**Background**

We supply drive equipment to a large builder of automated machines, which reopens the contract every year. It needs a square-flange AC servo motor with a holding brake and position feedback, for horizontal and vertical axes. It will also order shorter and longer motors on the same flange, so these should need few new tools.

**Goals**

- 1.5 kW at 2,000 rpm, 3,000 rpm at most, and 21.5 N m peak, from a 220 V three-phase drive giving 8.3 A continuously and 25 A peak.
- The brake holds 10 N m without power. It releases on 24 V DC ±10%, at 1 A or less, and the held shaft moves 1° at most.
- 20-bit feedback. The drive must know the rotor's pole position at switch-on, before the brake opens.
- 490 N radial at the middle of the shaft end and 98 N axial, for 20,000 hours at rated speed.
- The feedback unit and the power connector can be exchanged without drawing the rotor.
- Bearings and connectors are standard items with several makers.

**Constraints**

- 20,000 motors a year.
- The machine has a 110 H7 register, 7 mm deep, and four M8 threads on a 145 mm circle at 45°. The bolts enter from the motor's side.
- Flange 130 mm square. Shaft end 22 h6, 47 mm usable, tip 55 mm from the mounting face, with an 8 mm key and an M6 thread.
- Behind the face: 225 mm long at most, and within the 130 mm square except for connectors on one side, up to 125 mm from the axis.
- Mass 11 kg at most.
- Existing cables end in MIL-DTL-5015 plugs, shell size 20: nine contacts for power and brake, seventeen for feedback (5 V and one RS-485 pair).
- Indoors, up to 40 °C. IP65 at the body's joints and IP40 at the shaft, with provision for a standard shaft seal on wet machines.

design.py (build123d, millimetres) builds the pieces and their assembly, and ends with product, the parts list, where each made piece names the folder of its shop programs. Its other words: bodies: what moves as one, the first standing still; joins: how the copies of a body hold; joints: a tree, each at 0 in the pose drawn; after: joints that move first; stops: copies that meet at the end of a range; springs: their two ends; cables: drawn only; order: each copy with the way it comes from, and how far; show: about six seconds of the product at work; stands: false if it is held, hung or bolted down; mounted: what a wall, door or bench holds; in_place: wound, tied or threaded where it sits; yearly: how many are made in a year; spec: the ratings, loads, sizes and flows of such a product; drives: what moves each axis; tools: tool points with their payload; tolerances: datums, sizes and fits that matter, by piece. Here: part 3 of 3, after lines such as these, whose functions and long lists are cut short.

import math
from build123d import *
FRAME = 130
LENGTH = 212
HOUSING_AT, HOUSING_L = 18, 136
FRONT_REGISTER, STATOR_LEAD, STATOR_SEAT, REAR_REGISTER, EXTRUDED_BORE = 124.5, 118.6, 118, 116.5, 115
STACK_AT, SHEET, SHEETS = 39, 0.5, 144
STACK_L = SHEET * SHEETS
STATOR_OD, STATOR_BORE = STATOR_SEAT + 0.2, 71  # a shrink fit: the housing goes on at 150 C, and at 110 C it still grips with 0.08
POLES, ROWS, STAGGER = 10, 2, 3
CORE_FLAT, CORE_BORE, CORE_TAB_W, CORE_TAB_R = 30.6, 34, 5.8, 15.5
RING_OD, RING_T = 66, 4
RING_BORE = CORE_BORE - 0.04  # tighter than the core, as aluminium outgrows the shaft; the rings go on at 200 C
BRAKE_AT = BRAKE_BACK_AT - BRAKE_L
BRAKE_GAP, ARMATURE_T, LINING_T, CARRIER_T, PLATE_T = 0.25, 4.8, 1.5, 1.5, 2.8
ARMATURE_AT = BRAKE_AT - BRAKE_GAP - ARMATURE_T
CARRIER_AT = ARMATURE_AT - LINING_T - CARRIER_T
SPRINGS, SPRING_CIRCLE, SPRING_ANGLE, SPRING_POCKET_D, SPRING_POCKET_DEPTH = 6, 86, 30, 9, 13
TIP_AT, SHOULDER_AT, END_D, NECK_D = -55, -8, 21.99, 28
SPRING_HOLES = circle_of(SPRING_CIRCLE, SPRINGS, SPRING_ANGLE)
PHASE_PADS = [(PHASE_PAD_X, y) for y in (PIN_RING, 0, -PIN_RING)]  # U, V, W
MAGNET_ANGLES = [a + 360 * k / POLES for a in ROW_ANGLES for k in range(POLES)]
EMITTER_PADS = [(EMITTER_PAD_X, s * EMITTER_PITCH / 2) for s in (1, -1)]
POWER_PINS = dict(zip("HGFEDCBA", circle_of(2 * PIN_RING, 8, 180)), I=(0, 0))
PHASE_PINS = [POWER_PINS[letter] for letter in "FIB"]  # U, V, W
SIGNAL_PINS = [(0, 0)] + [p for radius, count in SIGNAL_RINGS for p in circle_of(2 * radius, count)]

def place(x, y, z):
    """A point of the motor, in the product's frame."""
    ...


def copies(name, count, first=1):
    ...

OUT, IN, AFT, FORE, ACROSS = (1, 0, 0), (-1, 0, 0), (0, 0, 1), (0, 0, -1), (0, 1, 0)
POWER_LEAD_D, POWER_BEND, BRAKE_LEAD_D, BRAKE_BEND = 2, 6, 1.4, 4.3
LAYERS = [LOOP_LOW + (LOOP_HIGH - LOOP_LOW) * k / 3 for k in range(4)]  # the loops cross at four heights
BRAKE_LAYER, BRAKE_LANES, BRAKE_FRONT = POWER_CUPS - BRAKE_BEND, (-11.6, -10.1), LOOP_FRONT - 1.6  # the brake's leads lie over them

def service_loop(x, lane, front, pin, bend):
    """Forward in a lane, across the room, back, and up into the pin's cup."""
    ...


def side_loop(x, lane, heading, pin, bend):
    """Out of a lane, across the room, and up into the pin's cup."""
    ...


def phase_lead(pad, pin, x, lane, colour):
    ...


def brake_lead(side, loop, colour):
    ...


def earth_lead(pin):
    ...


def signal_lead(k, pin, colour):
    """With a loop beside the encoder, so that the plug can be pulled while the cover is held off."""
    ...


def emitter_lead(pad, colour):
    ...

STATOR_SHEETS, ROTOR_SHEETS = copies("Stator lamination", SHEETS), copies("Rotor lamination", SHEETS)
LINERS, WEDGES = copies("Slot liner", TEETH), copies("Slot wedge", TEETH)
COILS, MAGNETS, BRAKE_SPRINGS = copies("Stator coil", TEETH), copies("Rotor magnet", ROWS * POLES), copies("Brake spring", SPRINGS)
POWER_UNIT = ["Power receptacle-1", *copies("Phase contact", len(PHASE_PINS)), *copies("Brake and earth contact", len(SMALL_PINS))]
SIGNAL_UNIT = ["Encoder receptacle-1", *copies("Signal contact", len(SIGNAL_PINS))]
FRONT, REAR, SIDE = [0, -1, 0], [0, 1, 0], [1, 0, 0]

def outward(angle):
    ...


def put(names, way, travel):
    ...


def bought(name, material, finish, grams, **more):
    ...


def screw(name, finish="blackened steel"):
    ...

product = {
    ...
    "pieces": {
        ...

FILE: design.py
        "Receptacle gasket": bought("flange gasket for MIL-DTL-5015 shell size 20, 1 mm", "rubber NBR", "black rubber", 0.9),
        "Earth terminal": bought("bare ring terminal 1.5 mm2, M4", "copper", "tin", 0.8),
        "Code disc": bought("chrome-on-glass code disc 32 x 12 x 1, 2048 lines with index, and U, V, W commutation tracks for 10 poles", "glass", "clear", 1.7),
        "Slit mask": bought("chrome-on-glass reticle 4 x 4 x 0.5", "glass", "clear", 0.02),
        "Receiver": bought("optical encoder receiver chip with 9-bit interpolator and U, V, W channels, 125 C, 5 x 5, 3.3 V", "plastic", "black plastic", 0.1),
        "Emitter": bought("infrared LED 850 nm with lens, 4.7 mm can, 125 C, 20 mA", "steel", "nickel", 0.3),
        "Encoder socket": bought("JST GH socket SM05B-GHS-TB, 5 pins, 50 V, 1 A", "PA6", "#efe9d8 plastic", 0.2),
        "Encoder plug": bought("JST GH plug GHR-05V-S, 5 pins, 50 V, 1 A", "PA6", "white plastic", 0.1),
        # All screws but the earth's go in with medium thread locker, which also seals the through-tapped holes of the cover.
        "Front screw": screw("ISO4762 M6x25"),  # 5 N m, as the rear ones; the spigots take the side load
        "Rear screw": screw("ISO4762 M6x20"),
        "Retainer screw": screw("ISO4762 M3x20"),
        "Plate screw": screw("ISO7380 M4x20"),
        "Brake screw": screw("ISO4762 M4x12"),
        "Spindle screw": screw("ISO4762 M4x35"),  # 1.5 N m: the taper then bears 55 MPa and holds 6 N m
        "Mount screw": screw("ISO7380 M3x6"),
        "Board screw": screw("ISO7045 M2.5x6", "zinc steel"),
        "Cover screw": screw("ISO7045 M3x10"),
        "Pedestal screw": screw("ISO7045 M3x8"),
        "Tail screw": screw("ISO7045 M3x12"),
        "Receptacle screw": screw("ISO7045 M3x10"),
        "Earth screw": screw("ISO7045 M4x6", "zinc steel"),
    },
    "bodies": {
        "frame": ["Housing-1"],
        "rotor": ["Shaft-1", "Output key-1", *ROTOR_SHEETS, *MAGNETS, "Magnet band-1", *copies("Balance ring", 2), "Front bearing inner ring-1", "Bearing circlip-1",
                  "Rear bearing inner ring-1", "Hub key-1", "Brake hub-1", "Hub circlip-1", *copies("Encoder bearing inner ring", 2), "Encoder shim-1", "Encoder spindle-1", "Spindle screw-1", "Code disc-1"],
        "disc": ["Brake disc-1", *copies("Brake lining", 2)],
        "armature": ["Armature-1"],
    },
    "joins": [
        *[[a, b, "glue"] for stack in (STATOR_SHEETS, ROTOR_SHEETS) for a, b in zip(stack, stack[1:])],  # bonding varnish on the strip, baked in the stack
        *[[sheet, "Housing-1", "press"] for sheet in STATOR_SHEETS],  # shrunk in
        *[[sheet, "Shaft-1", "press"] for sheet in ROTOR_SHEETS[::ROWS * POLES]],  # every sheet is shrunk on and keyed
        ["Tooth insulator-1", STATOR_SHEETS[0], "glue"], ["Tooth insulator-2", STATOR_SHEETS[-1], "glue"],  # impregnating varnish
        *[join for liner, wedge in zip(LINERS, WEDGES) for join in ([liner, "Tooth insulator-1", "glue"], [wedge, liner, "glue"])],  # the same varnish
        *[[c, "Tooth insulator-1", "tie"] for c in COILS],  # wound over both insulators, then impregnated
        *[[c, "Connection board-1", "solder"] for c in COILS],
        *[[m, part, "glue"] for k, m in enumerate(MAGNETS) for part in ("Magnet band-1", f"Balance ring-{1 + k // POLES}")],  # the main bond is to the core's flats, over 72 sheets each
        *[[part, "Shaft-1", "press"] for part in ("Balance ring-1", "Balance ring-2", "Front bearing inner ring-1", "Rear bearing inner ring-1", "Output key-1", "Hub key-1", "Brake hub-1")],
        *[["Brake disc-1", lining, "glue"] for lining in copies("Brake lining", 2)],
        ["Brake bobbin-1", "Brake body-1", "glue"], ["Lead sleeve-1", "Brake body-1", "glue"],  # potted in epoxy, which fills the pocket
        ["Brake coil-1", "Brake bobbin-1", "tie"],
        *[[ring, "Encoder spindle-1", "press"] for ring in copies("Encoder bearing inner ring", 2)],
        *[[ring, "Encoder body-1", "glue"] for ring in copies("Encoder bearing outer ring", 2)],
        ["Code disc-1", "Encoder spindle-1", "glue"], ["Emitter-1", "Encoder body-1", "glue"], ["Slit mask-1", "Receiver-1", "glue"],
        ["Receiver-1", "Encoder board-1", "solder"], ["Encoder socket-1", "Encoder board-1", "solder"],
        ["Encoder plug-1", "Encoder socket-1", "press"],  # it also has a latch
        ["Rating label-1", "Housing-1", "glue"],
    ],
    "joints": [
        {"name": "shaft", "type": "hinge", "on": "frame", "moves": "rotor", "at": place(0, 0, 0), "axis": FRONT, "after": {"brake": BRAKE_GAP}},
        {"name": "brake", "type": "slide", "on": "frame", "moves": "armature", "at": place(0, 0, ARMATURE_AT), "axis": REAR, "range": [0, BRAKE_GAP]},  # the brake coil pulls it
        {"name": "disc float", "type": "slide", "on": "rotor", "moves": "disc", "at": place(0, 0, CARRIER_AT), "axis": REAR, "range": [0, BRAKE_GAP], "after": {"brake": BRAKE_GAP}},
    ],
    "stops": [
        {"joint": "brake", "at": 0, "between": ["Armature-1", "Brake lining-2"]},
        {"joint": "brake", "at": BRAKE_GAP, "between": ["Armature-1", "Brake body-1"]},
        {"joint": "disc float", "at": 0, "between": ["Brake lining-1", "Brake plate-1"]},
        {"joint": "disc float", "at": BRAKE_GAP, "between": ["Brake lining-2", "Armature-1"]},
    ],
    "springs": [{"copy": name, "from": ["armature", place(*p, BRAKE_AT - BRAKE_GAP)], "to": ["frame", place(*p, BRAKE_AT + SPRING_POCKET_DEPTH)]} for name, p in zip(BRAKE_SPRINGS, SPRING_HOLES)],
    "drives": [
        {"joint": "shaft", "by": ["Stator coil-1", "Rotor magnet-1"], "rated": 7.16, "peak": 21.5, "speed": 18000, "brake": True},  # all twelve coils and twenty magnets
    ],
    "tools": [{"on": "Shaft-1", "at": place(0, 0, (TIP_AT + SHOULDER_AT) / 2), "payload_kg": 50}],  # the rating is 490 N across the shaft
    # Rails; all come from the drive's cabinet, which holds their fuses and the winding's overload trip, and where the stop button cuts both the phases and the brake's 24 V:
    #   220 V three-phase, 8.3 A, 24.9 A peak: power receptacle F, I, B (size 12) - three 1.5 mm2 FEP leads - connection board - twelve coils in star.
    #   24 V, 0.8 A, from the drive's brake relay: power receptacle G, H - two 0.5 mm2 leads - brake coil; its surge diode sits at the relay.
    #   Earth: power receptacle E - 1.5 mm2 lead - ring terminal on bare metal of the housing.
    #   5 V, 0.1 A, and one RS-485 pair, to the drive's encoder input: encoder receptacle - five leads with the shield - keyed plug - encoder board.
    #     From switch-on it reports the pole sector from the U, V, W tracks, so the drive holds torque before the brake opens; the first edge makes the angle exact.
    #   3.3 V, 14 mA, from the encoder board's regulator: two leads - emitter.
    "cables": [
        *[phase_lead(*lead) for lead in zip(PHASE_PADS, PHASE_PINS, LAYERS[1:], (-12, -12, 10), ("red", "white", "black"))],
        brake_lead(-1, service_loop(BRAKE_LAYER, BRAKE_LANES[0], BRAKE_FRONT, POWER_PINS["G"], BRAKE_BEND), "yellow"),
        brake_lead(1, side_loop(BRAKE_LAYER, BRAKE_LANES[1], FORE, POWER_PINS["H"], BRAKE_BEND), "blue"),
        earth_lead(POWER_PINS["E"]),
        *[signal_lead(k, SIGNAL_PINS[n], colour) for k, (n, colour) in enumerate(zip((8, 7, 6, 5, 4), ("red", "black", "blue", "white", "grey")))],
        *[emitter_lead(pad, colour) for pad, colour in zip(EMITTER_PADS, ("red", "black"))],
    ],
    "order": [
        # The motor is built up on its shaft, which stands in a nest on the shoulder of its output end.
        {"put": ["Shaft-1"]}, put("Balance ring-1", REAR, 150),
        {"group": "core", "steps": [{"put": ROTOR_SHEETS[:1]}, *[put(sheet, REAR, 5) for sheet in ROTOR_SHEETS[1:]]]},
        put("@core", REAR, 145),
        put("Balance ring-2", REAR, 75),
        *[put(m, outward(a), 10) for m, a in zip(MAGNETS, MAGNET_ANGLES)],
        {"put": ["Magnet band-1"], "in_place": "wound"},
        put("Hub key-1", outward(0), 15), put("Brake hub-1", REAR, 70), put("Hub circlip-1", REAR, 50),
        # For the front bearing and its shield the rotor is turned over, and stands on its tail.
        put("Bearing retainer-1", FRONT, 90), put(["Front bearing inner ring-1", "Front bearing outer ring-1"], FRONT, 85), put("Bearing circlip-1", FRONT, 65),
        # The shield slides over a guide stud in one of the retainer's holes; the last screw takes its place.
        put("Front shield-1", FRONT, 85), put(copies("Retainer screw", 3), FRONT, 35),
        {"group": "wound housing", "steps": [
            {"put": ["Housing-1"]},
            {"group": "stator", "steps": [
                {"put": STATOR_SHEETS[:1]}, *[put(sheet, REAR, 5) for sheet in STATOR_SHEETS[1:]],
                put("Tooth insulator-1", FRONT, 10), put("Tooth insulator-2", REAR, 10), put(LINERS, FRONT, 90),
                {"put": COILS, "in_place": "wound"},
                put(WEDGES, FRONT, 90), put("Connection board-1", REAR, 10)]},
            # The stator stands on a mandrel that is keyed in a slot's mouth, and the hot housing drops over it on guide pins, with its slot over the leads; a degree is close enough.
            put("@stator", FRONT, 125), put("Front O-ring-1", FRONT, 10), put("Pedestal gasket-1", SIDE, 15)]},
        # Back in its nest the rotor is held by a centre in its tail, and the housing comes down over it on guide columns, against the magnets' pull.
        put("@wound housing", REAR, 170), put(copies("Front screw", 4), FRONT, 35),

        {"group": "brake", "steps": [
            {"put": ["Brake body-1"]},
            {"group": "winding", "steps": [{"put": ["Brake bobbin-1"]}, {"put": ["Brake coil-1"], "in_place": "wound"}]},
            put("@winding", FRONT, 20), put("Lead sleeve-1", SIDE, 15), put(BRAKE_SPRINGS, FRONT, 20), put("Armature-1", FRONT, 15), put(copies("Brake spacer", 3), FRONT, 15),
            {"group": "lined disc", "steps": [{"put": ["Brake disc-1"]}, put("Brake lining-1", FRONT, 10), put("Brake lining-2", REAR, 10)]},
            # A dummy hub centres the disc while the plate is screwed down.
            put("@lined disc", FRONT, 15), put("Brake plate-1", FRONT, 15), put(copies("Plate screw", 3), FRONT, 25)]},
        # The rear is open: the brake's leads are led out through the slot, the brake is turned by hand until it slides on its hub, and only then is the bearing
        # pressed on. The nest takes that force from the shaft's shoulder, so none passes the front bearing. The shield slides over both, on a guide stud in the brake.
        put("@brake", REAR, 60), put(["Rear bearing inner ring-1", "Rear bearing outer ring-1"], REAR, 25),
        {"group": "rear", "steps": [{"put": ["Rear shield-1"]}, put("Rear O-ring-1", FRONT, 10), put("Wave spring-1", FRONT, 35)]},
        put("@rear", REAR, 40), put(copies("Rear screw", 4), REAR, 30), put(copies("Screw seal", 3), REAR, 20), put(copies("Brake screw", 3), REAR, 25),
        put("Earth terminal-1", SIDE, 15), put("Earth washer-1", SIDE, 15), put("Earth screw-1", SIDE, 15),
        # The six leads stand out of the pedestal's top. They are soldered and sleeved there, in the open, and fold into their loops as the receptacle goes in.
        put("Pedestal-1", SIDE, 15), put([*copies("Pedestal screw", 4), "Tail screw-1"], SIDE, 50),
        put("Receptacle gasket-1", SIDE, 15), put(POWER_UNIT, SIDE, 20), put(copies("Receptacle washer", 4), SIDE, 30), put(copies("Receptacle screw", 4), SIDE, 30),
        {"group": "encoder", "steps": [
            {"put": ["Encoder body-1"]}, put("Emitter-1", REAR, 20),
            {"group": "spindle", "steps": [
                {"put": ["Encoder spindle-1"]}, put(["Encoder bearing inner ring-2", "Encoder bearing outer ring-2"], FRONT, 30), put("Encoder shim-1", FRONT, 25),
                put("Encoder wave washer-1", FRONT, 25), put(["Encoder bearing inner ring-1", "Encoder bearing outer ring-1"], FRONT, 25)]},
            # On the turning spindle the disc's track is centred within 0.003 under a microscope, and its glue is then cured by UV.
            put("@spindle", REAR, 35), put("Code disc-1", REAR, 10),
            {"group": "reader", "steps": [{"put": ["Encoder board-1"]}, put("Receiver-1", FRONT, 5), put("Slit mask-1", FRONT, 5), put("Encoder socket-1", REAR, 10)]},
            # The reader is shifted in its screws' play for the best signal, and locked; what error is left is measured against a master and stored in its EEPROM.
            put("@reader", REAR, 10), put(copies("Board screw", 3), REAR, 15),
            put("Encoder mount-1", FRONT, 10), put(copies("Mount screw", 2), FRONT, 15)]},
        # Direct current holds the rotor on a pole while the spindle is turned to the U track's edge and drawn into its taper.
        put("@encoder", REAR, 15), put("Spindle screw-1", REAR, 45), put(copies("Mount screw", 2, 3), REAR, 30),
        put("Encoder plug-1", SIDE, 10), put("Cover gasket-1", REAR, 45),
        {"group": "cover", "steps": [{"put": ["Encoder cover-1"]}, put("Receptacle gasket-2", SIDE, 15), put(SIGNAL_UNIT, SIDE, 20),
                                     put(copies("Receptacle washer", 4, 5), SIDE, 30), put(copies("Receptacle screw", 4, 5), SIDE, 30)]},
        put("@cover", REAR, 45), put(copies("Cover screw", 4), REAR, 55),
        put("Output key-1", outward(0), 15), put("Rating label-1", SIDE, 10),
    ],
    "show": [
        {"move": {"brake": BRAKE_GAP}, "seconds": 0.4},
        {"move": {"disc float": BRAKE_GAP / 2}, "seconds": 0.2},
        {"move": {"shaft": 90}, "seconds": 0.6},
        {"move": {"shaft": 180}, "seconds": 0.6},
        {"move": {"shaft": 1080}, "seconds": 2},
        {"move": {"shaft": 0}, "seconds": 2},
        {"move": {"disc float": 0}, "seconds": 0.2},
        {"move": {"brake": 0}, "seconds": 0.3},
    ],
    "spec": {
        "size": [None, LENGTH - TIP_AT, FRAME], "grams": 10400, "volts": 220, "watts": 1500, "ip": 40,  # at the shaft, whose seal this version leaves out; the body's joints are sealed as for IP65
        "mates": [["Front shield-1", "PCD 145"], ["Shaft-1", "M6"]],
        "loads": [{"on": "Shaft-1", "newtons": 490, "way": [0, 0, -1], "at": place(0, 0, (TIP_AT + SHOULDER_AT) / 2)},
                  {"on": "Shaft-1", "newtons": 98, "way": REAR, "at": place(0, 0, TIP_AT)},
                  {"joint": "shaft", "newton_metres": 21.5}],
    },
    "tolerances": {  # the shrink fits, which must still grip when the motor is hot
        "Housing": {"features": [{"at": [0, STATOR_SEAT / 2, STACK_AT + STACK_L / 2 - HOUSING_AT], "size": "JS7"}]},
        "Stator lamination": {"features": [{"at": [0, STATOR_OD / 2, SHEET / 2], "size": [-0.05, 0.06]}]},
        "Rotor lamination": {"features": [{"at": [0, CORE_BORE / 2, SHEET / 2], "size": [-0.05, 0.02]}]},
        "Balance ring": {"features": [{"at": [0, RING_BORE / 2, RING_T / 2], "size": "H7"}]},
    },
    "stands": False,
    "mounted": ["Front shield-1"],
}
